# Floor robot arm with gripper, six axes

## Who needs it
- Small coating shops that lift fixtures on and off upright spindles by hand. They buy from our catalogue and have no robot staff.

## What it must do
- Carry 6 kg, hand included. A fixture weighs 3 kg and is held by its stem, 25 to 35 mm across, under its hub.
- Reach at least 1,250 mm from the base axis to the wrist centre.
- Turn at least 300° about its base, and make a loaded half turn in 1.5 s or less.
- Return to a place within ±0.1 mm.
- Keep the wrist away from wet paint: tool flange at least 225 mm above the grip, its axis at least 300 mm to the side of the stem.
- Hold the fixture if the air fails, and hold its pose if the power fails.

## Limits
- Mass up to 170 kg, for a workshop hoist.
- Base, without plugs, within 500 by 700 mm of floor.
- Water-borne paint, with drips and mist; no explosive atmosphere. Two shifts a day.

## What it must fit
- Floor plate: four M16 anchors on a 360 mm square, two 12 mm dowels.
- Our control cabinet: 200 V three-phase, 1.5 kVA, one power and one signal connector, MIL-DTL-5015 shell 32.
- Two 4 mm air lines at 6 bar.
- Tool flange to ISO 9409-1-40-4-M6.
- Robot safety to ISO 10218-1.

## Business
- 400 a year.
- Middle of the market: cost matters, but so do years of service.
- We have a general machine shop, sheet-metal work, painting and an assembly hall. Foundries, moulders, forges, platers and catalogue suppliers are within a day's drive.

The designer's answer:

## What 6 kg asks when it hangs off to one side

The fixture must sit to the side of the wrist and below it. I put the grip 347 mm off the flange axis and, along that axis, 384 mm from the wrist centre. The worst lever from the wrist centre is then √(347² + 384²) = 518 mm.

The hand takes 3 kg of the 6 kg, with its centre of mass about 0.33 m from the wrist centre. The bend and roll axes must hold 3 × 9.81 × 0.52 + 3 × 9.81 × 0.33 = 25 N m. The last axis holds 3 × 9.81 × 0.347 for the fixture and about 3 N m for the hand, 13 N m in all.

## Keeping the elbow drive off the elbow

The lower arm is 600 mm long, and the wrist centre lies 695 mm ahead of the elbow and 145 mm above it. The obvious layout puts the elbow motor and reducer at the elbow. They weigh about 20 kg, which adds 20 × 9.81 × 0.6 = 118 N m at the shoulder.

I estimate 12 kg for the elbow housing, 12 kg for the forearm, 6 kg for wrist and hand, 3 kg of work and 21 kg for the lower arm. With the arm level:

- Weight hung at the elbow, and the arm itself: 33 × 9.81 × 0.6 + 21 × 9.81 × 0.3 = 256 N m.
- Forearm's own moment about the elbow: 12 kg at 0.49 m, 3 kg at 0.75 m, 3 kg at 1.04 m and 3 kg at 1.23 m give 147 N m.

In the plain layout the shoulder carries all of it, about 520 N m. A 190 mm cycloidal reducer is rated at 412 N m, so it fails.

With a parallelogram, a crank on the shoulder axis drives the elbow through a rod. The crank's drive holds the 147 N m against the turret, and the shoulder drive holds only the 256 N m. Both stay under 412 N m, so two identical drives do, one in each cheek of the turret.

The price is range. The crank can stand only 30° to 140° from the lower arm, so the arm never straightens. At 140° the wrist line is still bent 28° from the arm, and the reach is 150 + √(600² + 710² + 2 × 600 × 710 × cos 28°) = 1,421 mm.

## Crank, rod and pins

The crank is 170 mm long. At the 30° end, the drive's peak of 1,029 N m pulls the rod with 1,029 / (0.170 × sin 30°) = 12.1 kN. The rod runs on double-row ball bearings on 25 mm steel pins, held in forks 72 mm wide inside. Taken as a point load, that bends a pin with 6.05 kN × 36 mm = 218 N m, or 142 MPa. Its C45 steel yields at 305 MPa or more; fatigue at its shoulder is to be worked out.

The elbow turns on two taper roller bearings on stub axles, shimmed to remove play. A ball bearing between crank and lower arm gives both a second support.

## Turning the whole arm

Stretched out and loaded, the arm has about 56 kg m² about the base axis: 17 from the forearm, 27 from wrist, hand and work, and 12 from the rest. The 1.2 kW motor through 105 : 1 gives 336 N m rated and 1,000 N m peak, at up to 220°/s. At only half the peak, a half turn takes 180/220 + 3.84/8.9 = 1.25 s.

With both shoulder drives at peak, the turret takes 2 × 1,029 N m. The arm, with its mass centred some 0.55 m out, also pushes at shoulder height with about 1,029 / 0.55 = 1.9 kN, 585 mm above the floor. That makes some 3,200 N m at the floor. Over a corner, with 0.51 m between the anchors, one of them takes 3,200 / 0.51 = 6.3 kN. The base reducer's main bearing carries nearly the same moment, so its rating is to be checked with the maker.

## Hollow castings for the links

At 400 a year, die-casting tools for parts this large would not pay back. Welded steel boxes would need many fixtures and would still need machined seats. Iron castings would weigh some 2.7 times as much as aluminium ones and break the 170 kg limit.

So the links are sand-cast A356 with machined seats. This asks for draft of mostly 1.5°, 3 mm of stock on machined faces, and openings through which the cores are held. Walls are mostly 5 to 7 mm. At mid-length the lower arm is a box of about 138 by 150 mm with 6 mm walls, and the 1,029 N m peak stresses it to only about 7 MPa. Castability sets the wall there, not strength. The weaker fork and hand hole are still to be calculated. The arm bows forward near the shoulder to leave room for crank and rod.

## Three small drives for the wrist

The roll motor sits in the elbow housing and the bend motor lies across the forearm. Each is 200 W and drives a hollow 80 : 1 strain-wave unit through a toothed belt. The hollow roll unit lets the wrist cables pass through its centre.

For the last axis, a motor in the forearm would need a second belt and a bevel pair, with their play. Instead the wrist body extends behind the bend axis and holds a 150 W motor in line with its 50 : 1 unit.

| Axis | Must hold | Rated | Peak |
|---|---|---|---|
| Roll | 25 N m | 39 N m | 117 N m |
| Bend | 25 N m | 34 N m | 74 N m |
| Twist | 13 N m | 16 N m | 34 N m |

## A hand for two stem sizes

A 40 mm aluminium post and a beam carry a bought air gripper whose spring keeps the grip. The fingers have 90° Vs. Open, the bottom of each V is 32.5 mm from the centre. A 25 mm stem needs 32.5 − 12.5√2 = 14.8 mm of travel per jaw and a 35 mm stem 7.8 mm; the jaw has 16 mm. The hub rests on the fingers. In a fast turn the fixture pulls outward with up to 3 × 3.84² × 1.94 = 86 N; whether the 100 N grip holds it then must be worked out.

## Cables across a 340° turn

In the base, the harness lies in a loop of 140 mm radius round a pedestal of 80 mm radius, inside a coil spring guard. The loop rolls half as far as the turret turns. From there the harness rises through the turret, enters the lower arm, and passes through the fork and the roll axis. It is clipped on both sides of the three main joints. The tool hose passes the roll joint outside and pays out of a slack loop through a smooth liner.

## When the controller fails

Every motor has a spring-applied brake. The three main axes end on steel pins with polyurethane buffers, just beyond their software ranges. A pin is meant to bend in a crash and is drawn out by its thread, to spare the casting; a sum must still show that the pin yields before its seat.

## Building and servicing it

1. Lay the harness in the base. Fit reducer, stops and rubber lip to the turret, lower it, and screw the reducer's carrier from below.
2. Join lower arm, crank and rod, and lower them between the cheeks. They are 208 mm wide in a 214 mm gap.
3. Slide both shoulder drives in from outside.
4. Add the elbow housing, its axles, the roll unit, forearm, wrist and tool.

A 4 mm gauge pin sets each axis to zero; the last one also needs a gauge on the tool flange. Main reducers and elbow bearings can be regreased; the wrist units are sealed. A spare socket lets a new encoder battery go in before the old one comes out.

## Check against the brief

- **Load, 6 kg:** met with the fixture's centre of mass at the grip; every axis then holds it within its rated torque.
- **Reach:** met, 1,421 mm (≥ 1,250).
- **Base turn:** met, 340° (≥ 300°).
- **Half turn:** 1.25 + 0.61 − 0.43 = 1.43 s by calculation (≤ 1.5), with the power limit under Supply. That rests on an estimated inertia without the motor's rotor, which counts 105² times, so it isn't shown yet. The rotor is to be added from its data sheet before release, and the time is to be tested, as is motor heating over two shifts.
- **±0.1 mm:** to be tested.
- **Years of service:** not shown; the life of reducers, bearings, belts and cables at two shifts a day is to be calculated.
- **Wrist away from paint:** met, 266 mm above the grip (≥ 225) and 347 mm to the side (≥ 300).
- **Stems:** met, 25 to 35 mm.
- **Air or power failure:** spring and brakes are there; what they hold is to be tested.
- **Mass:** met on estimate (≤ 170 kg). I estimate 24 kg for the base, 63 for the turret with its drives, 13 for crank and rod and 51 for the rest, 151 kg in all. The spec states this until the first robot is weighed.
- **Floor space:** met, 434 by 575 mm with the grease nipple and sockets (≤ 500 by 700).
- **Floor plate, connectors, air lines, tool flange:** met in size, with holes for M16 anchors on a 360 mm square, 12 mm dowels, shell 32, 4 mm tubes and ISO 9409-1-40-4-M6. The brief leaves out dowel spacing (270 mm here) and pin layout; I have to ask for both.
- **Supply:** met at 200 V. The 1.5 kVA needs a limit in the controller that holds all six motors together within it; whether the cabinet offers one is an open question to its maker. Without it, the half turn above would peak near 500 / 0.8 × 3.84 = 2.4 kW, and the shoulder drives alone could draw (256 × 3.49 + 147 × 3.84) / 0.8 = 1.8 kW when they lift at 200 and 220°/s; with it, they lift more slowly. If the base motor gets 1 kW in the half turn, or 800 W at the turret, speeding up takes 1.6 / 8.9 = 0.18 s to 800 / 500 = 1.6 rad/s and ½ × 56 × (3.84² − 1.6²) / 800 = 0.43 s from there, 0.61 s instead of 0.43 s; what losses, power factor and the other axes add to the 1 kW is to be tested.
- **Drips and mist:** to be tested. Covers, castings and a guard shield four motors. The two shoulder motors stand in the open, so they and their plugs are bought sealed to IP65. Base and turret stand 3 mm apart; a rubber lip, stuck under the turret, leans on the base's rim and closes this gap, at the cost of a little drag.
- **ISO 10218-1:** to be assessed.
- **Cost:** not costed.

Two weak spots remain. With the arm far back and the crank down, the rod can strike the turret. Only the controller prevents that. It alone also ends the ranges of the three wrist axes, which have no stops to save their cables. Both stay open: before release, the crank needs a stop on the turret and the wrist axes need their own, or the controller needs safety-rated limits.

design.py (build123d, millimetres) builds the pieces and their assembly, and ends with product, the parts list, where each made piece names the folder of its shop programs. Part 1 of 5:

FILE: design.py
"""Six-axis floor robot with a parallel link, 6 kg, carrying an air gripper on a post."""

import functools
import math
from bisect import bisect
from collections import namedtuple
from itertools import accumulate

from build123d import *


# ---------------------------------------------------------------- axes
SHOULDER_OUT, SHOULDER_UP = 150, 585  # J2 from the J1 axis and the floor
ARM_L = 600  # J2 to J3, and the link rod
CRANK_L = 170  # short sides of the parallelogram
FOREARM_UP, FOREARM_L = 145, 695  # J4 above J3; J3 to the wrist centre
LEAN = 11
J2_X, J2_Z = -SHOULDER_OUT, SHOULDER_UP
J3_X, J3_Z = J2_X + ARM_L * math.sin(math.radians(LEAN)), J2_Z + ARM_L * math.cos(math.radians(LEAN))
WRIST_X, WRIST_Z = J3_X - FOREARM_L, J3_Z + FOREARM_UP

# ---------------------------------------------------------------- shop sizes
DRAFT = 1.5  # degrees on sand castings
STOCK = 3  # on cast faces that are machined
LEAD = 0.5  # lead-in chamfer of seats and spigots
BREAK = 0.3  # cut edges of the castings that a hand meets are broken so much
PLAY, WIDE_PLAY = 0.05, 0.08  # off a spigot that is pushed in by hand, up to 100 across and over
GRIP = 0.02  # on a seat that a bearing ring is pressed onto, and off a hole for a dowel
PRESS = 0.04  # on a steel pin that is pressed into a casting
FLOAT = 0.5  # end play of a bearing or pin that must not locate its link a second time
PITCH = {3: 0.5, 4: 0.7, 5: 0.8, 6: 1, 8: 1.25, 10: 1.5, 12: 1.75, 16: 1.5}  # M16 is the fine thread of cable glands
TAP_DRILL = {3: 2.5, 4: 3.3, 5: 4.2, 6: 5, 8: 6.8, 10: 8.5, 12: 10.2, 16: 14.5}
CLEAR = {3: 3.4, 4: 4.5, 5: 5.5, 6: 6.6, 8: 9, 10: 11, 12: 13, 16: 18}
HEAD = {3: (5.5, 2.5), 4: (7, 3), 5: (8.5, 4), 6: (10, 5), 8: (13, 6), 10: (16, 8), 12: (18, 10), 16: (24, 14)}  # ISO 4762: head, key

# ---------------------------------------------------------------- dowels, zero holes, stops, clips and grease ways
MAIN_DOWEL, WRIST_DOWEL = (8, 20), (4, 10)  # ISO 2338: one clocks each link to its reducer's output
SLOT_PLAY = 0.5  # each way, toward the axis and from it, in the slots that take the dowels of J1 to J3 and of the tool flange
TOOLING_D = 6  # reamed holes by which a casting is located and bolted down for all its bores
ZERO_D = 4  # a gauge pin of this size passes from link to link when an axis stands at its zero
STOP_SHANK, STOP_DEPTH, STOP_D, STOP_HEAD_D, STOP_HEAD, STOP_BOSS_R = 18, 30, 20, 26, 4, 19  # the stop pins of J1 to J3
BUFFER_D, BUFFER_L = 32, 36
TRUNK_D, BUNDLE_D, CLIP_W, CLIP_T = 30, 22, 15, 2  # the whole harness, its part that goes up the arm, and the P-clips of both
COUPLING_L = 60  # plug and socket in the wrist's leads, as thick as the bundle
PIPE_D, PIPE_STUD, INLET_L, OUTLET_L = 10, 8, 132, 184  # grease pipes of J1
SUMP_D, SUMP_DEPTH, SUMP_WAY = 70, 11, 7  # a recess that gathers the grease at a carrier's face, and the depth of the way into it

# ---------------------------------------------------------------- cycloidal reducers of J1 to J3, heights from the output face
RV_OUT_D, RV_PILOT_D, RV_FLANGE_D = 140, 160, 190
RV_CASE_Z, RV_FLANGE_Z, RV_BACK_Z, RV_END_Z = 6, 30, 52, 60
RV_PCD, RV_SCREWS = 175, 16
RV_BOLT_PCD, RV_BOLT_SEAT, RV_TAPS = 112, 45, 12
RV_CRANK_R, RV_GEAR_D, RV_PINION_D, RV_PINION_Z = 41, 48, 33, 44
RV_PILOT_DEPTH = 4  # the carrier enters its link so far
RV_OUT_RING, RV_IN_RING, RV_END_RING = 130, 90, 150  # O-rings: outside through bolts, inside screws from below, and under the motor plate
RING_CORD, RING_DEPTH, RING_WIDTH = 2, 1.5, 2.6  # cord and groove
J1_RATIO, J2_RATIO = 105, 121
J1_Z = 110  # output face of the J1 reducer above the floor
J2_Y = 100  # output faces of the J2 and J3 reducers from the middle
RV_DOWEL_TURN = 30
PLATE_D, PLATE_T, J1_PLATE_T = 230, 28, 40  # motor plates
GEAR_ROOM_D, GEAR_ROOM_T = 142, 20

# ---------------------------------------------------------------- servo motors
Servo = namedtuple("Servo", "side across flange pilot pcd screw stator brake cap_d cap shaft_d shaft power encoder")
Plug = namedtuple("Plug", "y z d root tip angled", defaults=(0,))  # it points along x; an angled one reaches so far toward the shaft's end, and its lead leaves that way
MAIN_SERVO = Servo(190, 230, 16, 110, 200, 12, 88, 34, 104, 34, 19, 30, Plug(0, 66, 36, 95, 205), Plug(0, 139, 27, 52, 128))  # J2 and J3, 1.3 kW, flat
J1_SERVO = Servo(110, 146, 10, 95, 130, 8, 100, 35, 84, 32, 19, 42, Plug(14, 153, 22, 42, 88), Plug(-14, 153, 20, 42, 88))  # 1.2 kW
WRIST_SERVO = Servo(60, 80, 7, 50, 70, 5, 62, 32, 52, 21, 10, 26, Plug(0, 50, 14, 30, 43), Plug(0, 103, 12, 26, 40))  # J4 and J5, 200 W
J6_SERVO = Servo(40, 54, 5, 30, 46, 4, 74, 32, 36, 21, 8, 25, Plug(-5, 90, 10, 20, 27, 14), Plug(5, 115, 9, 20, 27, 12))  # 150 W
MAIN_TURN = 45  # the shoulder motors stand on their diagonals
KEY_W, KEY_L = 6, 20  # DIN 6885 A

# ---------------------------------------------------------------- strain-wave units, heights from the flange's input side
Wave = namedtuple("Wave", "flange_d flange pcd screw body_d depth out_z out_d out_pcd out_n out_screw bore shaft_d in_d in_pcd ratio dowel_turn")
J4_WAVE = Wave(115, 9, 102, 4, 90, 27.5, 21, 76, 57, 12, 4, 29, 35, 42, 35.5, 80, 15)
J5_WAVE = Wave(95, 8, 84, 3, 74, 25.5, 19, 62, 46, 8, 4, 21, 26, 34, 27.5, 80, 22.5)
J6_WAVE = Wave(84, 7, 74, 3, 64, 28.5, 20, 54, 40, 8, 3, 0, 18, 0, 0, 50, 180)
WAVE_SCREWS, WAVE_INPUT, WAVE_PROUD = 12, 6, 4
J6_NECK = 44  # the J6 unit's motor face

# ---------------------------------------------------------------- belts, HTD 3M, 9 wide
BELT_PITCH, BELT_W, BELT_BACK, BELT_LAND, BELT_TOOTH = 3, 9, 0.8, 0.38, 1.15
SMALL_TEETH, LARGE_TEETH, J4_BELT_TEETH, J5_BELT_TEETH = 44, 48, 78, 167
GROOVE_D, GROOVE_DEPTH, PULLEY_FACE, PULLEY_RIM, PULLEY_HUB, PULLEY_FLANGE_D = 2, 1.3, 10.3, 1.2, 7.5, 48
SLIDE_T = 5  # plates that carry the belt motors


def pitch_r(teeth):
    return teeth * BELT_PITCH / (2 * math.pi)


def belt_span(teeth):
    """Distance between the pulleys for a belt of so many teeth."""
    free = BELT_PITCH * (teeth - (SMALL_TEETH + LARGE_TEETH) / 2)
    return (free + math.sqrt(free**2 - 8 * (pitch_r(LARGE_TEETH) - pitch_r(SMALL_TEETH)) ** 2)) / 4


J4_SPAN, J5_SPAN = belt_span(J4_BELT_TEETH), belt_span(J5_BELT_TEETH)

# ---------------------------------------------------------------- base
FOOT_W, FOOT_T, FOOT_R, FOOT_BLEND, ANCHOR_SPAN = 426, 18, 30, 5, 360  # for M16 anchors
DRUM_R, DRUM_H, BAND_Z, BAND_IN, BASE_WALL = 203, 245, 222, 7.5, 7
BOX_X, BOX_W, BOX_H = 330, 226, 210  # its far end
MOUTH_W, MOUTH_Z = 160, (40, 180)  # behind the connector plate
PEDESTAL_R, PEDESTAL_T, PEDESTAL_BORE = 80, 18, 144
FOOT_DOWELS, FOOT_DOWEL_D = [(-180, y) for y in (-135, 135)], 12  # they find the robot's place on its floor plate again
RIB_R, RIB_W, RIB_Z = 162, 18, (212, 234)  # the J1 stop pin meets this rib at 171.4 degrees
J1_ZERO_Y = 191
FLOOR_T = (16, 10)  # at the pedestal and at the drum
CLAMP_AT, CLAMP_Z, CLAMP_TURN = (103, 80), 22, 68  # the harness's fixed end, within reach from the mouth, and the azimuth where it joins the loop
LOOP_R, LOOP_END = 140, 280  # its loop: radius, and the azimuth of the bend, which rolls 85 degrees each way
PANEL_W, PANEL_H, PANEL_T, PANEL_RIM = 196, 176, 6, 18
GASKET_T, SPACER_L, SPACER_D = 6, 4, 10  # foam, squeezed by a third down to the spacers
PANEL_Z = sum(MOUTH_Z) / 2
SOCKET_D, SOCKET_THREAD, SOCKET_HOLE, SOCKET_FLANGE, SOCKET_SPAN = 47.6, 50.8, 48.5, 57, 44.5  # MIL-DTL-5015, shell 32, mounted from the front
SOCKETS, UNIONS = [(-42, 32), (42, 32)], [(0, 48), (0, 20)]
EARTH_PITCH, LUG_T, LOCK_WASHER = 19, 0.75, (5.1, 9.2, 1.2)
EARTH = [(EARTH_PITCH * (k - 3.5), -2) for k in range(8)]  # a screw for each earth wire: supply, lower arm and six motors
BOARD_AT, BOARD_W, BOARD_H, BOARD_T, BOARD_UP = (-38, -38), 64, 44, 1.6, 10
BOARD_PLUGS = [(-14, 12), (14, 12), (0, -13)]  # pack in use, spare socket, output
PACK_AT, PACK_W, PACK_T, PACK_L = (40, -36), 34, 17, 52
SADDLE_T, SADDLE_L, SADDLE_SPAN, SADDLE_W = 1.5, 46, 52, 64

# ---------------------------------------------------------------- turret
DISC_R, DISC_Z, DECK_Z, DECK_T, SKIRT_T = 202, 248, 337, 9, 7
LIP_W, LIP_H, LIP_FOOT = 5, 10, 2.5  # a rubber lip under the skirt closes the gap to the base
FLAT_Y, FLAT_Z = 187, 283
CHEEK_IN, CHEEK_OUT, CHEEK_WEB, CHEEK_R = 107, 150, 10, 122
EYE_X, EYE_Y, EYE_Z = 8, 129, 618
WELL_R, HUB_R, HUB_H, HUB_SPIGOT = 76, 103, 38, 5  # round the J1 motor
HUB_Z = J1_Z + RV_BACK_Z + J1_PLATE_T
GUIDE_AT, GUIDE_D, GUIDE_BORE, GUIDE_FLANGE, GUIDE_PCD = (-128, 69), 56, 50, 80, 68  # beside the lower arm's path
GUIDE_WALL, GUIDE_LUG_R, GUIDE_LUG_H = 5, 5.5, 18  # the boss round the guide tube has an even wall, and a lug for each screw
SCOOP, SCOOP_Y = [(-236, 292, 16), (-142, 372, 16), (-236, 372, 16)], (-98, 42)  # the deck dips where the lower arm comes down
ENTRY_X, ENTRY_Z, ENTRY_D, SADDLE_Z = 0, 378, 38, 382  # the motor cables enter the cheek under a saddle, by a hole that their plugs pass
MAIN_LEADS, BLOCK_T, BLOCK_SQUEEZE = [(6, 9), (-6, 6)], 10, 0.6  # place and size of those cables in the rubber block that the saddle presses on them
EAR_TURN, EAR_Z = 190, 200  # the harness's moving end is clipped under an ear of the hub
DECK_CLIP = (-168, 66)  # it holds the arm's bundle low, and outside the crank's path
J1_STOP_R, J1_STOP_TURNS = 168, (0, 60, -60)  # the pin stands in the first seat; a pin in another ends that way's range at 111 degrees
J1_BOSS_REACH = 180  # the seats' bosses run out into the skirt
J2_STOPS = [(90, 482), (-98, 389)]  # inside the near cheek: the lower arm meets them a degree beyond its range
CURB_R, CURB_Z, GUARD_L, GUARD_W, GUARD_T = 102, DECK_Z + 1, 168, 190, 5  # a curb round the well, and a plate over it and the encoder
GUARD_POSTS, GUARD_UP, OUTLET_AT = (90, 164), 35, (0, 65)
CRANK_ZERO = (128, 10)  # from J2, through the far cheek into the level crank

# ---------------------------------------------------------------- lower arm: z from J2 to J3, x to the rear
ARM_MID, ARM_WALL = -25, 6  # parting plane and wall
ARM_ROWS = [  # z, front, rear, near side, far side, fullness
    (-45, -60, 40, -96, 43, 6), (0, -112, 45, -100, 47, 6), (55, -148, 20, -100, 47, 6), (110, -161, -6, -100, 47, 6),
    (180, -156, -12, -100, 47, 6), (260, -143, -4, -100, 47, 6), (365, -124, 14, -100, 50, 6), (430, -106, 29, -100, 60, 6),
    (490, -90, 45, -100, 85, 6), (545, -77, 56, -100, 98, 6), (600, -63, 62, -100, 99, 6)]
ARM_HUB_R, ARM_HUB_FAR, ARM_HUB_T = 82, 50, 34
ARM_Y = J2_Y + RV_PILOT_DEPTH  # faces of hub and fork
FORK_R, FORK_IN, CROTCH_Z = 70, 71, 520
OVAL = [(0, ARM_L, FORK_R), (-22, 495, 63)]  # the cover on the fork, and its pad
OVAL_T, OVAL_SCREWS = 5, [(0, ARM_L + 63), (-66, 470), (22, 470)]
EARTH_AT, EARTH_SEAT = (-25, 518), 8  # under the oval cover
FAR_PAD = 49  # bosses on the far side
J3_STOP_R, J3_STOP_TURN = 106, 189  # the crank meets two pins there, a degree beyond its range
J3_STOPS = [(-35, 100), (J3_STOP_R * math.sin(math.radians(J3_STOP_TURN)), J3_STOP_R * math.cos(math.radians(J3_STOP_TURN)))]
J3_STOP_ROOTS = FAR_PAD - STOP_DEPTH - 11, ARM_MID - 4  # where their bosses begin, in the hollow and under the hub
ARM_CLIP, ARM_ENTRY, UPPER_CLIP, UPPER_CLIP_Y = (-77, 80), (-103, 165), (-12, 474), 14  # the bundle is clipped before it enters the arm, and behind the hand hole
J3_ZERO_R = 63
ARM_TOOLING, TOOLING_PAD = [(-40, 470), (-108, 52), (-100, 22)], (62, 84)  # one in a boss of the far wall, opposite the hand hole, and two behind the cheek
AXLE_D, AXLE_BORE, AXLE_FLANGE_D, AXLE_FLANGE, AXLE_PCD, AXLE_SCREWS = 55, 28, 112, 6, 96, 12
ELBOW_BEARING, ELBOW_BEARING_Y = (40, 68, 19), 55  # 32008
SHIM_D, SHIM_T, ELBOW_SEAL = 50, 1, (AXLE_D, 72, 8)  # DIN 988, chosen at assembly for the preload; DIN 3760, its lip outward to let old grease out
SEAL_LEAD = 4.5  # a taper from the shim's rim leads the seal's lip onto the axle
END_CAP, END_CAP_LIP = (60, 7), 2  # it shuts the bearing's inner side, and bears on a lip
NIPPLE_ROOM_D, NIPPLE_SINK, AXLE_FLOOR, JACK_PCD = 18, 11, -13, 72  # a grease nipple lies sunk in each axle, and two screws jack the axle out
CRANK_BEARING, CRANK_SHOULDER_D = (50, 80, 16), 58  # 6010; the shoulder bears on its inner ring alone

# ---------------------------------------------------------------- crank and link rod
CRANK_HUB_R, CRANK_IN, CRANK_OUT, EYE_R = 75, 54, 78, 37
CRANK_DISH_Y = 70  # floor of the hub's grease room
HORN_TURN, HORN_R, HORN_ROOT_R, HORN_FLAT = 48, 8, 20, 6  # a horn on each flank meets its buffer, which then stands so far off the crank's axis, with a radial face
CLEVIS_IN, CLEVIS_OUT = 36, 65
PIN_D, PIN_HEAD_D, PIN_HEAD, PIN_END = 30, 38, 4, 35
PIN_Y = CLEVIS_OUT - PIN_HEAD
ROD_BEARING = (25, 52, 20.6)  # 3205
ROD_W, CIRCLIP_D, CIRCLIP_T = 48, 55, 2  # DIN 472, 52
ROD_ROWS = [(18, 26, 20), (45, 22, 20), (90, 18, 20), (160, 17, 20)]  # from either eye: half depth, half width

# ---------------------------------------------------------------- elbow housing: from J3
NOSE_X, TAIL_X, CASE_W, CASE_WALL = -220, 205, 150, 6
CASE_Z, SPLIT_Z, CASE_TOP = 82, 105, 212
SPLIT_X, SPLIT_TIP = 10, -175  # the cover's edge rises from the first to the second
LUG_R, LUG_W, BELLY_Z, BELLY_W, BULKHEAD = 52, 136, 56, 92, 16
PIN_BEVEL = 2.7  # round the link pin's heads, from the lug's full width; its draft leaves 0.3 to 1 of it
HOOD_WALL, HOOD_GAP, HOOD_SEAL_T = 4, 3, 4.5  # a foam strip, squeezed by a third, fills the gap
HOOD_SCREWS, HOOD_ROOT, HOOD_SEAT = [(x, y) for x in (20, 160) for y in (-54, 54)], CASE_Z + 2, 188  # on posts
POST_RIB, POST_RIB_Y = [(10, 36, 10), (HOOD_SCREWS[0][0], HOOD_ROOT, 9.5)], (44, 62)  # from each bearing's boss to the front post, which it carries and feeds in the mould
GLAND_X, CLIP_AT = -190, (-182, 112)
HOSE_D, HOSE_CLIP_W = 10, 12
LINER_D, LINER_BORE, LINER_L, LINER_COLLAR_D = 20, 13, 20, 24  # the hose slides in this liner of its clip
USER_AT = (-130, 145)  # socket of the user's wires, on the far side
CLIP_RIB_X, CLIP_RIB_Z, CLIP_RIB_Y = 76, 100, 44  # a rib across the housing carries the clips of bundle and coupling
CASE_TOOLING = [(-42, 42), (30, 51), (59, 0)]  # through both walls, behind the fork
J4_ZERO_R, J4_ZERO_SPOT = 61.5, (8, 2.5)  # through a spot face on the nose into a notch in the forearm's rim
STANDOFF_L, STANDOFFS = 25, [(0, 38.5), (0, -38.5), (-32, 22), (-32, -22)]

# ---------------------------------------------------------------- forearm: from the wrist centre, x to the rear
ROLL_X = FOREARM_L + NOSE_X - J4_WAVE.out_z  # output face of J4
TUBE_END, FOREARM_WALL, END_WALL = FOREARM_L + NOSE_X - 2, 6, 10
FOREARM_ROWS = [(235, 70, 70, 3), (290, 72, 70, 2.6), (325, 71, 69, 2.2), (375, 64, 64, 2), (TUBE_END + STOCK, 64, 64, 2)]  # x, half height, half width, fullness
NOSE_R, SIDE_L, SIDE_Y, YOKE_IN, YOKE_X = 76, 240, 76, 53, 122
POCKET_R, POCKET_Y = 52, 64  # under the covers
BOSS_R, BOSS_Y, BEND_Y = 54, 37, 33  # round the J5 unit, and its output face
CAP_R, CAP_H, CAP_WALL, CAP_SCREW_R, CAP_DRAFT = 70, 22, 4, 61, 4
SLEEVE_D, SLEEVE_BORE, SLEEVE_HEAD_D, SLEEVE_HEAD, SLEEVE_L = 27, 23, 46, 4, 82  # lines the bore of J4; its head is pressed into the forearm
ROLL_BORE = 40
BUSH_L, BUSH_PCD, BUSH_LEADS = 12, 12, (4, 4, 5, 5)  # it grips the leads of J6 and J5 in the sleeve's head
POCKET_CLIP, J5_ZERO_Z = (95, 24), 48  # under the near cover
PLUG_D = 68
HOSE_IN_X, HOSE_TOP_X, HOSE_BACK_X, HOSE_OUT_X, HOSE_Y = 425, 235, 143, 190, 25

# ---------------------------------------------------------------- wrist body and tool: from the wrist centre, the flange toward -z
WRIST_R, WRIST_TOP, WRIST_END, WRIST_WALL = 50, 112, -92, 5
WRIST_NEAR, WRIST_FAR, WAIST_Z, WRIST_WEB = -44, 35.5, -57, 7
J6_Z = -84  # seat of the J6 unit
J6_ZERO_R = 46  # for a gauge that sits on the tool flange and its dowel
WRIST_BEARING = (40, 62, 12)  # 6908
JOURNAL_D, JOURNAL_NECK, JOURNAL_BORE, JOURNAL_FLANGE_D, JOURNAL_FLANGE, JOURNAL_PCD = 64, 46, 32, 88, 5, 76
FLANGE_D, FLANGE_T, FLANGE_PCD, FLANGE_RECESS, FLANGE_DOWEL, FLANGE_SPIGOT = 50, 14, 40, 25, 6, 20  # ISO 9409-1-40-4-M6
FLANGE_DOWEL_L = 16  # ISO 2338, m6: it is tight in the flange's H7 hole
FLANGE_Z = J6_Z - J6_WAVE.out_z - FLANGE_T
ADAPTER_D, ADAPTER_T = 56, 32
POST_D, POST_L, POST_SPIGOT_D, POST_SPIGOT, CROSS_PIN = 40, 210, 24, 22, 8
NECK_D, NECK_L = 28, 30  # it lets the adapter's screws and their key in
LOCK_AT, TIES = 6, (85, 165)  # set screws from each socket's mouth, which take up the post's play; cable ties from its top
BEAM_Z = FLANGE_Z - ADAPTER_T - POST_L  # top of the tool beam
BEAM_BACK, BEAM_STEP, BEAM_FRONT, BEAM_W, BEAM_H, TONGUE_T = 32, -133, -190, 50, 56, 10
GRIPPER_L, GRIPPER_W, GRIPPER_H, JAW_L, JAW_STROKE = 102, 60, 44, 34, 16
JAW_Y, JAW_T = 17, 10  # inner face of an open jaw
FINGER_L, FINGER_H, FINGER_T, VEE_AT, VEE_DEPTH = 128, 30, 12, 110, 13
FINGER_PAD, FINGER_PAD_L = 7.5, 40  # the tip steps inward


# ================================================================ shapes and features
UP = (Align.CENTER, Align.CENTER, Align.MIN)
DOWN = (Align.CENTER, Align.CENTER, Align.MAX)
WAYS = {"+X": (1, 0, 0), "-X": (-1, 0, 0), "+Y": (0, 1, 0), "-Y": (0, -1, 0), "+Z": (0, 0, 1), "-Z": (0, 0, -1)}
SIDES = ((-1, "-Y", "near"), (1, "+Y", "far"))

# What is machined. face looks out of the metal, toward the tool.
Pad = namedtuple("Pad", "face corners cored", defaults=(0,))  # the stock above the face, within an outline
Seat = namedtuple("Seat", "face d depth cored fit", defaults=(0, True))  # a round recess; a fit has a lead-in
Slot = namedtuple("Slot", "face corners depth")  # a blind slot with a lead-in
Groove = namedtuple("Groove", "face d depth width bore")  # an undercut in a bore, its floor at depth
Holes = namedtuple("Holes", "face spots d depth kind head sink", defaults=("plain", 0, 0))  # plain, blind, reamed, reamed blind, tapped or tapped through


def face(way, x=0, y=0, z=0):
    """A plane through a point that looks along an axis. Its x is the piece's x, or points down if it looks along x."""
    return Plane((x, y, z), x_dir=(0, 0, -1) if "X" in way else (1, 0, 0), z_dir=WAYS[way])


def ring(pcd, count, start=0):
    return [(pcd / 2 * math.cos(a), pcd / 2 * math.sin(a)) for a in (math.radians(start + 360 * k / count) for k in range(count))]


def mirrored(spots):
    """The same holes, seen from the other side."""
    return [(x, -y) for x, y in spots]


def grid(width, height):
    return [(x * width / 2, y * height / 2) for x, y in ((1, 1), (-1, 1), (-1, -1), (1, -1))]


def frame(x0, x1, y0, y1, r):
    """Corners of a rounded rectangle."""
    return [(x1 - r, y1 - r, r), (x0 + r, y1 - r, r), (x0 + r, y0 + r, r), (x1 - r, y0 + r, r)]


def disc(d):
    return [(0, 0, d / 2)]


def runs(corners, inset=0):
    """An outline lies like a belt round circles (x, y, r), anticlockwise; a negative r is an inside corner. Gives its straight runs."""
    circles, out = [(x, y, r - inset) for x, y, r in corners], []
    for (xa, ya, ra), (xb, yb, rb) in zip(circles, circles[1:] + circles[:1]):
        turn = math.atan2(yb - ya, xb - xa) - math.acos((ra - rb) / math.hypot(xb - xa, yb - ya))
        out.append(((xa + ra * math.cos(turn), ya + ra * math.sin(turn)), (xb + rb * math.cos(turn), yb + rb * math.sin(turn))))
    return out


def outline(corners, inset=0, at=Plane.XY):
    if len(corners) == 1:
        x, y, r = corners[0]
        return at * Wire([Edge.make_circle(r - inset, Plane((x, y, 0)))])
    lines, edges = runs(corners, inset), []
    for (a, b), (c, _) in zip(lines, lines[1:] + lines[:1]):
        edges += [Edge.make_line(a, b), Edge.make_tangent_arc(b, Vector(b) - Vector(a), c)]
    return at * Wire(edges)


def slab(corners, low, high, mid=None, edge=(0, 0), inset=0, draft=DRAFT, at=Plane.XY):
    """An outline drawn from low to high, widest at mid and drafted from there, with its lower and upper rim rounded."""
    if mid is None:
        solid = Solid.extrude(Face(outline(corners, inset, at.offset(low))), at.z_dir * (high - low))
    else:
        solid = Solid.make_loft([outline(corners, inset + abs(h - mid) * math.tan(math.radians(draft)), at.offset(h)) for h in sorted({low, mid, high})], True)
    for radius, end in zip(edge, (0, -1)):
        if radius:
            solid = solid.fillet(radius, solid.edges().group_by(Axis(at.origin, at.z_dir))[end])
    return solid


def across(corners, y0, y1, mid=None, edge=(0, 0), **more):
    """A slab whose outline lies in x and z, from y0 to y1."""
    (y0, e0), (y1, e1) = sorted(zip((y0, y1), edge))
    return slab(corners, -y1, -y0, None if mid is None else -mid, (e1, e0), at=Plane.XZ, **more)


def prism(points, low, high, at=Plane.XY):
    return Solid.extrude(Face(at.offset(low) * Wire.make_polygon([(*p, 0) for p in points])), at.z_dir * (high - low))


def block(x0, x1, y0, y1, z0, z1):
    return Solid.make_box(abs(x1 - x0), abs(y1 - y0), abs(z1 - z0), Plane((min(x0, x1), min(y0, y1), min(z0, z1))))


def section(x, y0, y1, z0, z1, n, mid):
    """The outline across x: y0 to y1 wide at height mid, z0 to z1 high; n is 2 for an ellipse and 6 for nearly square. Both halves have draft."""
    y, half, edges = (y0 + y1) / 2, (y1 - y0) / 2, []
    turns = [k * math.pi / 400 for k in range(401)]
    rise = [abs(math.sin(t)) ** (2 / n) if 0 < k < 400 else 0 for k, t in enumerate(turns)]
    for high in (z1 - mid, z0 - mid):
        lean = math.tan(math.radians(DRAFT)) * abs(high)
        fine = [Vector(x, y + (half - lean * r) * math.copysign(abs(math.cos(t)) ** (2 / n), math.cos(t)), mid + high * r) for t, r in zip(turns, rise)]
        run = [0, *accumulate((b - a).length for a, b in zip(fine, fine[1:]))]
        spots = [(bisect(run, s := run[-1] * k / 12) - 1, s) for k in range(1, 12)]
        points = [fine[0], *(fine[i] + (fine[i + 1] - fine[i]) * ((s - run[i]) / (run[i + 1] - run[i])) for i, s in spots), fine[-1]]
        ways = [Vector(0, -lean, way * high).normalized() * (run[-1] / 12) for way in (1, -1)]
        edges.append(Edge.make_spline(points, ways, parameters=list(range(13)), scale=False))
    return Wire(edges)


def sculpt(rows, mid, at, wall=0, count=22):
    """A smooth solid through rows (x, y0, y1, z0, z1, n), taken at even steps on curves that never overshoot them; with wall, the room inside it."""
    if wall:
        near = [(rows[max(k - 1, 0)], rows[min(k + 1, len(rows) - 1)]) for k in range(len(rows))]
        rows = [(r[0], *(r[i] + wall * math.hypot(1, (b[i] - a[i]) / (b[0] - a[0])) * (1 if i % 2 else -1) for i in range(1, 5)), r[5]) for r, (a, b) in zip(rows, near)]
    rates = [[(v - u) / (b[0] - a[0]) for u, v in zip(a, b)] for a, b in zip(rows, rows[1:])]
    slopes = [rates[0], *([2 * p * q / (p + q) if p * q > 0 else 0 for p, q in zip(a, b)] for a, b in zip(rates, rates[1:])), rates[-1]]
    wires = []
    for i in range(count):
        x = rows[0][0] + (rows[-1][0] - rows[0][0]) * i / (count - 1)
        k = min(bisect([r[0] for r in rows], x) - 1, len(rows) - 2)
        h = rows[k + 1][0] - rows[k][0]
        t = (x - rows[k][0]) / h
        row = [(1 + 2 * t) * (1 - t) ** 2 * a + t * (1 - t) ** 2 * h * p + t * t * (3 - 2 * t) * b + t * t * (t - 1) * h * q for a, b, p, q in zip(rows[k], rows[k + 1], slopes[k], slopes[k + 1])]
        wires.append(at * section(*row, mid))
    return Solid.make_loft(wires)


def spun(profile, at=Plane.XY):
    """A profile of (radius, z) turned about z."""
    return at * Solid.revolve(Face(Wire.make_polygon([(r, 0, z) for r, z in profile])), 360, Axis.Z)


def blend(body, limb, radius, where=lambda edge: True):
    """Two cast shapes joined, with a fillet where they meet."""
    with BuildPart() as joined:
        add(body)
        add(limb)
        fillet([edge for edge in joined.edges(Select.NEW) if where(edge)], radius)
    return joined.part


def pilot_depth(holes):
    """A blind thread is drilled three pitches deeper."""
    return holes.depth + 3 * PITCH[holes.d] * (holes.kind == "tapped")


def cutter(cut):
    """The room that one machined feature takes out."""
    if isinstance(cut, Pad):
        return [slab(cut.corners, 0, 2 * STOCK, at=cut.face)]
    if isinstance(cut, Slot):
        mouth = Solid.extrude_taper(Face(outline(cut.corners, -LEAD, cut.face)), cut.face.z_dir * -LEAD, 45)
        return [slab(cut.corners, -cut.depth, -LEAD, at=cut.face).fuse(mouth)]
    r = cut.d / 2
    if isinstance(cut, Groove):
        return [slab(disc(cut.d), -cut.depth, cut.width - cut.depth, at=cut.face)]
    if isinstance(cut, Seat):
        mouth = [(r, -LEAD), (r + LEAD, 0)] if cut.fit else []
        return [spun([(0, -cut.depth), (r, -cut.depth), *mouth, (r + LEAD * cut.fit, STOCK), (0, STOCK)], cut.face)]
    profile = [(0, -cut.depth - 0.3 * cut.d * (cut.kind == "blind"))]
    if cut.kind == "tapped":
        profile = [(0, -pilot_depth(cut)), (TAP_DRILL[cut.d] / 2, -pilot_depth(cut)), (TAP_DRILL[cut.d] / 2, -cut.depth)]
    top = [(r, -cut.sink), (cut.head / 2, -cut.sink), (cut.head / 2, 0.1)] if cut.head else [(r, 0.1)]
    hole = spun([*profile, (r, -cut.depth), *top, (0, 0.1)])
    return [hole.moved(cut.face.location * Pos(x, y)) for x, y in cut.spots]


def machine(cuts):
    """Takes the machined features out of the piece that is being built, one after the other."""
    for cut in cuts.values():
        add(cutter(cut), mode=Mode.SUBTRACT)


def threads(cuts):
    """The tapped holes among these features, for the parts list."""
    return [{"male": False, "d": h.d, "pitch": PITCH[h.d], "from": tuple(h.face.from_local_coords((x, y, -h.sink))), "to": tuple(h.face.from_local_coords((x, y, -h.depth)))}
            for h in cuts.values() if isinstance(h, Holes) and "tapped" in h.kind for x, y in h.spots]


def dowel_seat(at, spots, size):
    """A dowel is pressed in by half its length."""
    return Holes(at, spots, size[0] - GRIP, size[1] / 2 + 1, "reamed blind")


def dowel_hole(at, spots, size):
    """Its other half slides in."""
    return Holes(at, spots, size[0] + GRIP, size[1] / 2 + 1, "reamed blind")


def dowel_slot(at, pcd, turn, size):
    """Or it slides into a radial slot, whose flanks clock the link while the pilot alone centres it."""
    return Slot(at, [(*ring(pcd + 2 * way * SLOT_PLAY, 1, turn)[0], (size[0] + GRIP) / 2) for way in (-1, 1)], size[1] / 2 + 1)


def stop_seats(at, spots):
    return Holes(at, spots, STOP_SHANK, STOP_DEPTH + 1, "reamed blind")


def grease_way(name, at, length, thread=6):
    """A long drilling with a thread at its mouth."""
    return {f"{name} way": Holes(at, [(0, 0)], TAP_DRILL[thread], length), f"{name} port": Holes(at, [(0, 0)], thread, 11, "tapped")}


def clip_loop(bore, width=CLIP_W):
    """The middle of a P-clip's loop from its screw: y and z."""
    return -bore / 2 - width * 7 / 8, bore / 2 + 3


def steps(*stages):
    """A turned outline from stages (diameter, from z, to z), with a lead-in on every outside corner."""
    points = []
    for k, (d, z0, z1) in enumerate(stages):
        before, after = (stages[i][0] if 0 <= i < len(stages) else 0 for i in (k - 1, k + 1))
        points += [(d / 2 - LEAD, z0), (d / 2, z0 + LEAD)] if d > before else [(d / 2, z0)]
        points += [(d / 2, z1 - LEAD), (d / 2 - LEAD, z1)] if d > after else [(d / 2, z1)]
    return points


def bores(*stages):
    """The same for a stepped bore."""
    return [(-r, z) for r, z in steps((-1000, 0, 0), *((-d, z0, z1) for d, z0, z1 in stages), (-1000, 0, 0))[2:-2]]


Turned = namedtuple("Turned", "outside inside cuts", defaults=((), {}))  # outlines along z, and what is drilled afterwards


def turned(piece):
    inside = piece.inside or [(0, piece.outside[0][1]), (0, piece.outside[-1][1])]
    with BuildPart() as part:
        with BuildSketch(Plane.XZ):
            with BuildLine():
                Polyline(*piece.outside, *inside[::-1], close=True)
            make_face()
        revolve(axis=Axis.Z)
        machine(piece.cuts)
    return part.part


# ================================================================ base
RV_CASE_SPOTS = ring(RV_PCD, RV_SCREWS, 180 / RV_SCREWS)
RV_BOLT_SPOTS = ring(RV_BOLT_PCD, 3, 46) + ring(RV_BOLT_PCD, 3, 74)  # in pairs between the crank gears
RV_TAP_SPOTS = ring(RV_BOLT_PCD, RV_TAPS, 15)
RV_DOWEL_SPOT = ring(RV_BOLT_PCD, 1, RV_DOWEL_TURN)
PANEL_SPOTS = grid(PANEL_W - PANEL_RIM, PANEL_H - PANEL_RIM) + ring(PANEL_W - PANEL_RIM, 2) + ring(PANEL_H - PANEL_RIM, 2, 90)
PANEL_FACE = Plane((BOX_X, 0, PANEL_Z), x_dir=(0, 1, 0), z_dir=(1, 0, 0))
PEDESTAL_TOP = J1_Z + RV_PILOT_DEPTH
INLET_FACE = face("+Y", 0, PEDESTAL_R - 1.5, J1_Z - SUMP_WAY)


@functools.cache
def base_skin():
    foot = slab(frame(-FOOT_W / 2, FOOT_W / 2, -FOOT_W / 2, FOOT_W / 2, FOOT_R), -STOCK, FOOT_T, -STOCK, (0, 4))
    drum = slab(disc(2 * DRUM_R), -STOCK, BAND_Z, -STOCK, (0, 2), draft=1.2)
    box = slab(frame(100, BOX_X + 20, -BOX_W / 2, BOX_W / 2, 20), -STOCK, BOX_H, -STOCK, (0, 12), draft=1.2)
    with BuildPart() as skin:
        add(blend(blend(drum, box, 8, lambda edge: edge.center().Z > 0), foot, FOOT_BLEND, lambda edge: edge.bounding_box().min.Z > FOOT_T - 0.1))
        add(slab(disc(2 * DRUM_R), BAND_Z - 5, DRUM_H + STOCK, BAND_Z - 5, inset=BAND_IN))
        add(block(BOX_X, BOX_X + 30, -BOX_W, BOX_W, -10, DRUM_H), mode=Mode.SUBTRACT)
    return skin.part


@functools.cache
def base_room():
    """The cable room round the pedestal, and the connector box."""
    inner, wall = DRUM_R - BASE_WALL, BASE_WALL
    with BuildPart() as room:
        add(spun([(PEDESTAL_R + 6, FLOOR_T[0]), (inner - 6, FLOOR_T[1]), (inner, FLOOR_T[1] + 6), (inner - 4, BAND_Z - 20), (inner - 9, BAND_Z - 8), (inner - 9, DRUM_H + 40), (0, DRUM_H + 40),
                  (0, PEDESTAL_TOP + STOCK), (PEDESTAL_R - 2, PEDESTAL_TOP + STOCK), (PEDESTAL_R, FLOOR_T[0] + 6)]))
        add(slab(frame(130, BOX_X - 14, -BOX_W / 2 + wall, BOX_W / 2 - wall, 12), FLOOR_T[1] + 1, BOX_H - wall - 5, FLOOR_T[1] + 1, (4, 5), draft=1.2))
        add(slab(frame(-MOUTH_W / 2, MOUTH_W / 2, MOUTH_Z[0] - PANEL_Z, MOUTH_Z[1] - PANEL_Z, 10), -20, 5, at=PANEL_FACE))
        add(prism([(-RIB_R, RIB_Z[1]), (-DRUM_R, RIB_Z[1]), (-DRUM_R, RIB_Z[0] - 60), (-RIB_R, RIB_Z[0])], -RIB_W / 2, RIB_W / 2, Plane.XZ), mode=Mode.SUBTRACT)  # J1 stop
        add(slab([(*CLAMP_AT, 9)], wall, CLAMP_Z, wall), mode=Mode.SUBTRACT)
    return room.part


def pedestal_room():
    return slab(disc(PEDESTAL_BORE), -30, J1_Z - PEDESTAL_T - STOCK, -STOCK, (0, 3))


BASE_CUTS = {
    "underside": Pad(face("-Z"), frame(-FOOT_W / 2 - 15, BOX_X + 15, -FOOT_W / 2 - 15, FOOT_W / 2 + 15, 10)),
    "seat of the carrier screws": Seat(face("-Z", z=J1_Z - PEDESTAL_T - STOCK), 132, STOCK, fit=False),
    "rim": Pad(face("+Z", z=DRUM_H), disc(2 * DRUM_R), 2 * DRUM_R - 38),
    "pedestal": Pad(face("+Z", z=PEDESTAL_TOP), disc(2 * PEDESTAL_R + 4)),
    "J1 carrier pilot": Seat(face("+Z", z=PEDESTAL_TOP), RV_OUT_D, RV_PILOT_DEPTH),
    "J1 carrier screws": Holes(face("+Z", z=J1_Z), RV_TAP_SPOTS, CLEAR[10], PEDESTAL_T + 1),
    "anchors": Holes(face("+Z", z=FOOT_T), grid(ANCHOR_SPAN, ANCHOR_SPAN), CLEAR[16], FOOT_T + 1, head=34, sink=2),
    "grease sump": Seat(face("+Z", z=J1_Z), SUMP_D, SUMP_DEPTH, fit=False),
    **grease_way("grease", INLET_FACE, PEDESTAL_R - SUMP_D / 2, 8),
    "grease pipe": Holes(face("+Y", 0, DRUM_R, J1_Z - SUMP_WAY), [(0, 0)], PIPE_D + 0.5, 2 * BASE_WALL),
    "J1 dowel": dowel_slot(face("+Z", z=J1_Z), RV_BOLT_PCD, RV_DOWEL_TURN, MAIN_DOWEL),
    "floor dowels": Holes(face("+Z", z=FOOT_T), FOOT_DOWELS, FOOT_DOWEL_D, FOOT_T + 1, "reamed"),
    "J1 zero": Holes(face("+Z", z=DRUM_H), [(0, J1_ZERO_Y)], ZERO_D, 8, "reamed blind"),
    "harness clamp": Holes(face("+Z", z=CLAMP_Z), [CLAMP_AT], 6, 12, "tapped"),
    "connector plate": Holes(PANEL_FACE, PANEL_SPOTS, 5, 19, "tapped through"),
}


def make_base():
    with BuildPart() as base:
        add(base_skin())
        add([base_room(), pedestal_room()], mode=Mode.SUBTRACT)
        machine(BASE_CUTS)
    return base.part


# ================================================================ turret
CHEEK = [(-124, 320, 8), (207, 320, 8), (207, 357, 8), (44, 583, -12), (24, EYE_Z - 6, 8), (-10, EYE_Z + 14, -12), (J2_X, J2_Z, CHEEK_R), (-162, 433, -30)]
CHEEK_POCKET = [(-104, 351, 14), (114, 351, 14), (114, 444, 14), (12, 566, 14), (-26, 566, 14), (J2_X, J2_Z, -108), (-104, 464, 14)]  # inside each cheek
HUB_FOOT = HUB_Z - HUB_SPIGOT
GUIDE_SPOTS = ring(GUIDE_PCD, 2, -60)
EAR_AT = ring(2 * (LOOP_R + clip_loop(TRUNK_D)[0]), 1, EAR_TURN)[0]
J1_STOPS = [ring(2 * J1_STOP_R, 1, turn)[0] for turn in J1_STOP_TURNS]


def on_deck(x, y):
    """The deck's face, on its far slope."""
    return Plane(Pos(x, y, DECK_Z - y * math.tan(math.radians(DRAFT))) * Rot(-DRAFT, 0, 0))


@functools.cache
def turret_skin():
    eaves = DECK_Z - FLAT_Y * math.tan(math.radians(DRAFT))  # the deck falls to both sides for draft
    half = [(DISC_R + 5, DISC_Z), (DISC_R + 5, FLAT_Z - 1), (FLAT_Y, FLAT_Z), (FLAT_Y, eaves)]
    deck = prism([*half, (0, DECK_Z), *((-y, z) for y, z in half[::-1])], -250, 250, Plane.YZ)
    with BuildPart() as skin:
        add(slab(disc(2 * DISC_R), DISC_Z, DECK_Z + 5))
        add(deck, mode=Mode.INTERSECT)
        fillet([e for e in skin.edges() if e.bounding_box().min.Z > eaves - 0.5 and e.bounding_box().size.Y + abs(e.center().Y) > 1], 4)
        reach = slab(disc(2 * DISC_R), DISC_Z, 800).fuse(block(-300, 0, -200, 200, DECK_Z + 20, 800))
        for side, _, _ in SIDES:
            sill = deck & block(-250, 250, side * (CHEEK_IN - 8), side * (CHEEK_OUT + 8), FLAT_Z + 15, DECK_Z)
            add(blend(across(CHEEK, side * CHEEK_IN, side * CHEEK_OUT, side * CHEEK_IN, (3, 5)), sill, 6) & reach)
        add(across(SCOOP, *SCOOP_Y, edge=(12, 12)), mode=Mode.SUBTRACT)
    return skin.part


@functools.cache
def turret_casting():
    inner, roof = DISC_R - SKIRT_T, DECK_Z - DECK_T - 3
    with BuildPart() as hollow:  # the ribbed underside
        add(slab(disc(2 * inner), DISC_Z - 1, roof, edge=(0, 4)))
        add(block(-inner, inner, SKIRT_T - FLAT_Y, FLAT_Y - SKIRT_T, DISC_Z - 1, roof).fuse(slab(disc(2 * inner), DISC_Z - 1, FLAT_Z - SKIRT_T)), mode=Mode.INTERSECT)
        with Locations((0, 0, roof - 50)), PolarLocations(inner / 2 + 40, 6, 30):
            Box(inner, 7, 60, align=UP, mode=Mode.SUBTRACT)
        add(across(SCOOP, SCOOP_Y[0] - SKIRT_T, SCOOP_Y[1] + SKIRT_T, edge=(19, 19), inset=-SKIRT_T), mode=Mode.SUBTRACT)
    with BuildPart() as turret:
        add(turret_skin())
        add(hollow.part, mode=Mode.SUBTRACT)
        add(spun([(0, HUB_FOOT - STOCK), (HUB_R, HUB_FOOT - STOCK), (HUB_R, HUB_FOOT + HUB_H), (WELL_R + 10, HUB_FOOT + HUB_H + 17), (WELL_R + 10, roof + 2), (0, roof + 2)]))
        add(slab([(*GUIDE_AT, GUIDE_D / 2 + GUIDE_WALL)], DISC_Z - STOCK, roof + 2))
        add([slab([(x, y, GUIDE_LUG_R)], -GUIDE_LUG_H, STOCK, at=face("-Z", *GUIDE_AT, DISC_Z)) for x, y in GUIDE_SPOTS])
        add([slab([(*seat, STOP_BOSS_R), (*ring(2 * J1_BOSS_REACH, 1, turn)[0], STOP_BOSS_R - 1)], DISC_Z, roof + 2) for seat, turn in zip(J1_STOPS, J1_STOP_TURNS)])
        add(slab([(*EAR_AT, 11), (0.75 * EAR_AT[0], 0.75 * EAR_AT[1], 16)], EAR_Z, EAR_Z + 22))
        add(slab(disc(2 * CURB_R), DECK_Z - 5, CURB_Z))
        add([slab(disc(2 * WELL_R), 150, DECK_Z + 5), slab([(*GUIDE_AT, GUIDE_BORE / 2)], 200, DECK_Z + 5)], mode=Mode.SUBTRACT)
        for side, _, _ in SIDES:
            add(across(CHEEK_POCKET, side * (CHEEK_IN - 5), side * (CHEEK_OUT - CHEEK_WEB), side * (CHEEK_IN - 5), (0, 5)), mode=Mode.SUBTRACT)
            add(cheek_bore(side), mode=Mode.SUBTRACT)
        add([across([(x, z, STOP_BOSS_R + 3)], -CHEEK_IN, CHEEK_WEB - CHEEK_OUT - 2) & turret_skin() for x, z in J2_STOPS])
    return turret.part


def cheek_bore(side):
    """The reducer's bore as cast."""
    seat = J2_Y + RV_FLANGE_Z + STOCK
    r0, r1 = RV_PILOT_D / 2 - STOCK, RV_FLANGE_D / 2 - STOCK
    return spun([(0, CHEEK_IN - 5), (r0 - 1, CHEEK_IN - 5), (r0, seat), (r1, seat), (r1 + 1, CHEEK_OUT + 5), (0, CHEEK_OUT + 5)], face("+Y" if side > 0 else "-Y", J2_X, 0, J2_Z))


TURRET_CUTS = {
    "J1 hub": Pad(face("-Z", z=HUB_FOOT), disc(2 * HUB_R + 8), 2 * WELL_R - 4),
    "J1 plate pilot": Seat(face("-Z", z=HUB_FOOT), RV_FLANGE_D, HUB_SPIGOT, 2 * WELL_R),
    "J1 reducer screws": Holes(face("-Z", z=HUB_Z), RV_CASE_SPOTS, 8, 21, "tapped"),
    "guide boss": Pad(face("-Z", *GUIDE_AT, DISC_Z), disc(GUIDE_FLANGE + 1), GUIDE_BORE - 4),
    "guide tube": Seat(face("-Z", *GUIDE_AT, DISC_Z), GUIDE_D, 40, GUIDE_BORE),
    "guide screws": Holes(face("-Z", *GUIDE_AT, DISC_Z), GUIDE_SPOTS, 5, 12, "tapped"),
    "eye bolts": Holes(face("+Z", EYE_X, 0, EYE_Z + 3), [(0, -EYE_Y), (0, EYE_Y)], 12, 27, "tapped", 32, 3),
    "J1 stop seats": stop_seats(face("-Z", z=DISC_Z), mirrored(J1_STOPS)),
    "J2 stop seats": stop_seats(face("+Y", y=-CHEEK_IN), mirrored(J2_STOPS)),
    "harness clamp": Holes(face("-Z", *EAR_AT, EAR_Z), [(0, 0)], 6, 13, "tapped"),
    "bundle clip": Holes(on_deck(*DECK_CLIP), [(0, 0)], 6, DECK_T + 3, "tapped through"),
    "guard posts": Holes(face("+Z", z=CURB_Z), grid(*GUARD_POSTS), 6, 12, "tapped"),
    "J1 zero": Holes(face("+Z", z=FLAT_Z), [(0, J1_ZERO_Y)], ZERO_D, SKIRT_T + 1, "reamed"),
    "crank zero mouth": Holes(face("+Y", J2_X, CHEEK_OUT, J2_Z), mirrored([CRANK_ZERO]), 2 * ZERO_D, CHEEK_OUT - J2_Y - RV_FLANGE_Z, "blind"),
    "crank zero": Holes(face("+Y", J2_X, J2_Y + RV_FLANGE_Z, J2_Z), mirrored([CRANK_ZERO]), ZERO_D, J2_Y + RV_FLANGE_Z - CHEEK_IN + 1, "reamed"),
}
for side, way, name in SIDES:
    TURRET_CUTS |= {
        f"{name} reducer flange": Seat(face(way, J2_X, side * CHEEK_OUT, J2_Z), RV_FLANGE_D + 2, CHEEK_OUT - J2_Y - RV_FLANGE_Z, RV_PILOT_D - 8, False),
        f"{name} reducer pilot": Seat(face(way, J2_X, side * (J2_Y + RV_FLANGE_Z), J2_Z), RV_PILOT_D, J2_Y + RV_FLANGE_Z - CHEEK_IN + 1, RV_PILOT_D - 8),
        f"{name} reducer screws": Holes(face(way, J2_X, side * (J2_Y + RV_FLANGE_Z), J2_Z), RV_CASE_SPOTS, 8, J2_Y + RV_FLANGE_Z - CHEEK_IN + 1, "tapped through"),
        f"{name} cable entry": Seat(face(way, ENTRY_X, side * CHEEK_OUT, ENTRY_Z), ENTRY_D, CHEEK_WEB + 1),
        f"{name} saddle screws": Holes(face(way, ENTRY_X, side * CHEEK_OUT, SADDLE_Z), ring(SADDLE_SPAN, 2), 5, CHEEK_WEB + 1, "tapped through"),
    }


def make_turret():
    with BuildPart() as turret:
        add(turret_casting())
        machine(TURRET_CUTS)
    return turret.part


# ================================================================ lower arm
ALONG_Z = Plane((0, 0, 0), x_dir=(0, 0, 1), z_dir=(0, 1, 0))
ARM_LUG = [(-38, 137, 18), (-42, 178, 18)]  # a lug on the far side
BACK_BOSS, BACK_HOLE_D = (20, 377, 12), 8  # a small boss on the arm's back, and two holes in its near rear edge
BACK_HOLES = [Plane((-18, -93, 144), z_dir=(1, -1, 0)), face("+X", 39, -88, 472)]
HAND_HOLE = [(-25, 474, 27)]  # under the oval cover
CROTCH = [(-130, CROTCH_Z + 20, 20), (-15, CROTCH_Z - 25, -25), (75, 462, 20), (100, 690, 20), (-130, 690, 20)]
FAR_BOSSES = [[(*J3_STOPS[0], STOP_BOSS_R)], [(*J3_STOPS[1], STOP_BOSS_R + 2), (0, -40, 36)], [(*ARM_CLIP, 11)], [(*ARM_ENTRY, GUIDE_BORE / 2 + 8)]]


@functools.cache
def arm_skin():
    with BuildPart() as skin:
        add(blend(sculpt(ARM_ROWS, ARM_MID, ALONG_Z), across(ARM_LUG, ARM_MID, J2_Y - 2, ARM_MID, (0, 6)), 5))
        add(across(disc(2 * ARM_HUB_R), -ARM_Y - STOCK, ARM_HUB_FAR + STOCK, ARM_MID))
        add(across(OVAL, -ARM_Y - STOCK, ARM_MID, ARM_MID, inset=-1))
        add(across(OVAL[:1], ARM_MID, ARM_Y + STOCK, ARM_MID, inset=-1))
        add([across(corners, J3_STOP_ROOTS[1], FAR_PAD, ARM_MID) for corners in FAR_BOSSES])
        add(across([BACK_BOSS], ARM_MID - BACK_BOSS[2], ARM_MID + BACK_BOSS[2], ARM_MID, (5, 5)))
        add(across([(*ARM_TOOLING[0], 9)], *TOOLING_PAD, TOOLING_PAD[0]))
    return skin.part


def arm_openings():
    """The gap of the fork, the entry of the cables from the turret, the crank bearing's bore and the hand hole."""
    return [across(CROTCH, -FORK_IN, FORK_IN, ARM_MID), across([(*ARM_ENTRY, GUIDE_BORE / 2 - STOCK)], 20, FAR_PAD + 25, 20),
            across(disc(CRANK_BEARING[1] - 10), 20, ARM_HUB_FAR + 25, 20), across(HAND_HOLE, -ARM_Y - 25, -70, -70)]

@functools.cache
def arm_room():
    """The hollow, the gap of the fork and the cable ways."""
    with BuildPart() as room:
        add(sculpt(ARM_ROWS[:-1], ARM_MID, ALONG_Z, ARM_WALL))
        add(block(-200, 200, -120, 120, -60, 5), mode=Mode.SUBTRACT)
        add(across(disc(2 * ARM_HUB_R - 18), -85, 40))
        add(across(disc(2 * ARM_HUB_R - 12), -120, ARM_HUB_T - J2_Y), mode=Mode.SUBTRACT)
        add(across(disc(2 * ARM_HUB_R - 12), ARM_HUB_FAR - CRANK_BEARING[2] - 5, 70), mode=Mode.SUBTRACT)
        add(across(CROTCH, -120, 120, inset=-ARM_WALL - 1), mode=Mode.SUBTRACT)
        add(across(frame(-66, 22, 450, 560, 10), -52, 34, ARM_MID))  # cables to the elbow
        add(across(ARM_LUG, ARM_MID, J2_Y - 2 - ARM_WALL, ARM_MID, (0, 3), inset=ARM_WALL))
        add([across([(*J3_STOPS[0], STOP_BOSS_R + 1)], J3_STOP_ROOTS[0], 60), across([(*UPPER_CLIP, 10)], UPPER_CLIP_Y, 90)], mode=Mode.SUBTRACT)
        add(across([(*ARM_TOOLING[0], 10)], TOOLING_PAD[0], 90), mode=Mode.SUBTRACT)
        for opening in arm_openings():
            add(opening)
    return room.part


ARM_CUTS = {
    "near hub": Pad(face("-Y", y=-ARM_Y), disc(2 * ARM_HUB_R + 4)),
    "J2 carrier pilot": Seat(face("-Y", y=-ARM_Y), RV_OUT_D, RV_PILOT_DEPTH),
    "J2 carrier bolts": Holes(face("-Y", y=-J2_Y), RV_BOLT_SPOTS, 12, 23, "tapped"),  # blind, as grease stands round the bolts
    "cover pad": Pad(face("-Y", y=-ARM_Y), [(x, z, r + 4) for x, z, r in OVAL]),
    "cover screws": Holes(face("-Y", y=-ARM_Y), OVAL_SCREWS, 4, 9, "tapped"),
    "earth seat": Seat(face("-Y", EARTH_AT[0], -ARM_Y, EARTH_AT[1]), 40, EARTH_SEAT, fit=False),
    "earth screw": Holes(face("-Y", EARTH_AT[0], EARTH_SEAT - ARM_Y, EARTH_AT[1]), [(0, 12)], 5, 11, "tapped"),
    "far hub": Pad(face("+Y", y=ARM_HUB_FAR), disc(2 * ARM_HUB_R + 4), CRANK_BEARING[1] - 20),
    "crank bearing": Seat(face("+Y", y=ARM_HUB_FAR), CRANK_BEARING[1], CRANK_BEARING[2] + 2 * FLOAT, CRANK_BEARING[1] - 12),
    "far cheek": Pad(face("+Y", 0, ARM_Y, ARM_L), disc(2 * FORK_R + 6)),
    "grease sump": Seat(face("-Y", y=-J2_Y), SUMP_D, SUMP_DEPTH, fit=False),
    **grease_way("grease", face("+X", ARM_HUB_R, SUMP_WAY - J2_Y), ARM_HUB_R - SUMP_D / 2 + 1),
    "J2 dowel": dowel_slot(face("-Y", y=-J2_Y), RV_BOLT_PCD, RV_DOWEL_TURN, MAIN_DOWEL),
    "J3 stop seats": stop_seats(face("+Y", y=FAR_PAD), mirrored(J3_STOPS)),
    "J3 zero": Holes(face("+Y", 0, ARM_Y, ARM_L + J3_ZERO_R), [(0, 0)], ZERO_D, ARM_Y - FORK_IN + 1, "reamed"),
    "cable entry": Seat(face("+Y", ARM_ENTRY[0], FAR_PAD, ARM_ENTRY[1]), GUIDE_BORE, 13, GUIDE_BORE - 2 * STOCK),
    "lower clip": Holes(face("+Y", ARM_CLIP[0], FAR_PAD, ARM_CLIP[1]), [(0, 0)], 6, 11, "tapped through"),
    "upper clip": Holes(face("-Y", UPPER_CLIP[0], UPPER_CLIP_Y, UPPER_CLIP[1]), [(0, 0)], 6, 13, "tapped"),
    **{f"back hole {k}": Holes(at, [(0, 0)], BACK_HOLE_D, 2 * ARM_WALL, "blind") for k, at in enumerate(BACK_HOLES, 1)},
    "near tooling holes": Holes(face("-Y", y=-J2_Y - 1), ARM_TOOLING[1:], TOOLING_D, 3 * ARM_WALL, "reamed"),
    "far tooling holes": Holes(face("+Y", y=FAR_PAD), mirrored(ARM_TOOLING[1:]), TOOLING_D, 3 * ARM_WALL, "reamed"),
    "upper tooling hole": Holes(face("+Y", y=TOOLING_PAD[1]), mirrored(ARM_TOOLING[:1]), TOOLING_D, TOOLING_PAD[1] - TOOLING_PAD[0] + 1, "reamed"),
}
for side, way, name in SIDES:
    ARM_CUTS |= {
        f"{name} axle flange": Seat(face(way, 0, side * ARM_Y, ARM_L), AXLE_FLANGE_D + 1, AXLE_FLANGE, fit=False),
        f"{name} axle bore": Seat(face(way, 0, side * (ARM_Y - AXLE_FLANGE), ARM_L), AXLE_D, ARM_Y - AXLE_FLANGE - FORK_IN + 1),
        f"{name} axle screws": Holes(face(way, 0, side * (ARM_Y - AXLE_FLANGE), ARM_L), ring(AXLE_PCD, AXLE_SCREWS), 6, 16, "tapped"),
    }


def make_lower_arm():
    with BuildPart() as arm:
        add(arm_skin())
        add(arm_room(), mode=Mode.SUBTRACT)
        machine(ARM_CUTS)
    return arm.part


# ================================================================ crank and link rod
CRANK_MID = 60  # parting
CRANK_SPIGOT_END = ARM_HUB_FAR - CRANK_BEARING[2] + 1
CLEVIS_GAP = [(CRANK_L - 29, -50, 12), (CRANK_L + 50, -50, 12), (CRANK_L + 50, 50, 12), (CRANK_L - 90, 50, 12), (CRANK_L - 90, 32, 12), (CRANK_L - 70, -11, -25)]


def pin_cuts(x, outer, plays):
    """Bores and head recesses for a link pin in a fork whose faces lie at outer; play under a head lets the screw clamp the bearing, not the fork."""
    cuts = {}
    for (side, way, name), y, play in zip(SIDES, outer, plays):
        cuts[f"{name} pin head"] = Seat(face(way, x, side * y), PIN_HEAD_D + 1, y - PIN_Y + play, fit=False)
        cuts[f"{name} pin bore"] = Seat(face(way, x, side * (PIN_Y - play)), PIN_D, PIN_Y - CLEVIS_IN + 1)
    return cuts


def horn(side):
    """Root and tip of the horn on the crank's upper or lower flank."""
    corners = [(J3_STOP_R, HORN_ROOT_R - BUFFER_D / 2, -HORN_ROOT_R), (J3_STOP_R + HORN_FLAT, -HORN_R - BUFFER_D / 2, HORN_R)]
    c, s = math.cos(math.radians(HORN_TURN)), math.sin(math.radians(HORN_TURN))
    return [(out * c - aside * s, side * (out * s + aside * c), r) for out, aside, r in corners]


@functools.cache
def crank_skin():
    with BuildPart() as skin:
        add(blend(across([(0, 0, CRANK_HUB_R + 0.5), *horn(-1), (CRANK_L, 0, EYE_R + 4), *horn(1)[::-1]], CRANK_IN, CRANK_OUT, CRANK_MID, (2, 3)),
                  across(disc(CRANK_SHOULDER_D), CRANK_SPIGOT_END - STOCK, CRANK_MID, CRANK_MID), 2.5))
        add(across(disc(2 * CRANK_HUB_R), CRANK_OUT - 4, ARM_Y + STOCK, CRANK_OUT - 4, draft=1))
        add(across([(100, 28, 10), (100, -28, 10), (CRANK_L, 0, EYE_R + 2)], -CLEVIS_OUT, CRANK_MID, CRANK_MID, (5, 0), draft=1))
    return skin.part


def crank_room():
    return across(CLEVIS_GAP, -CLEVIS_IN, CLEVIS_IN)


def crank_dish():
    return across(disc(76), CRANK_DISH_Y, ARM_Y + 10, ARM_Y + 10, (8, 0), draft=5)
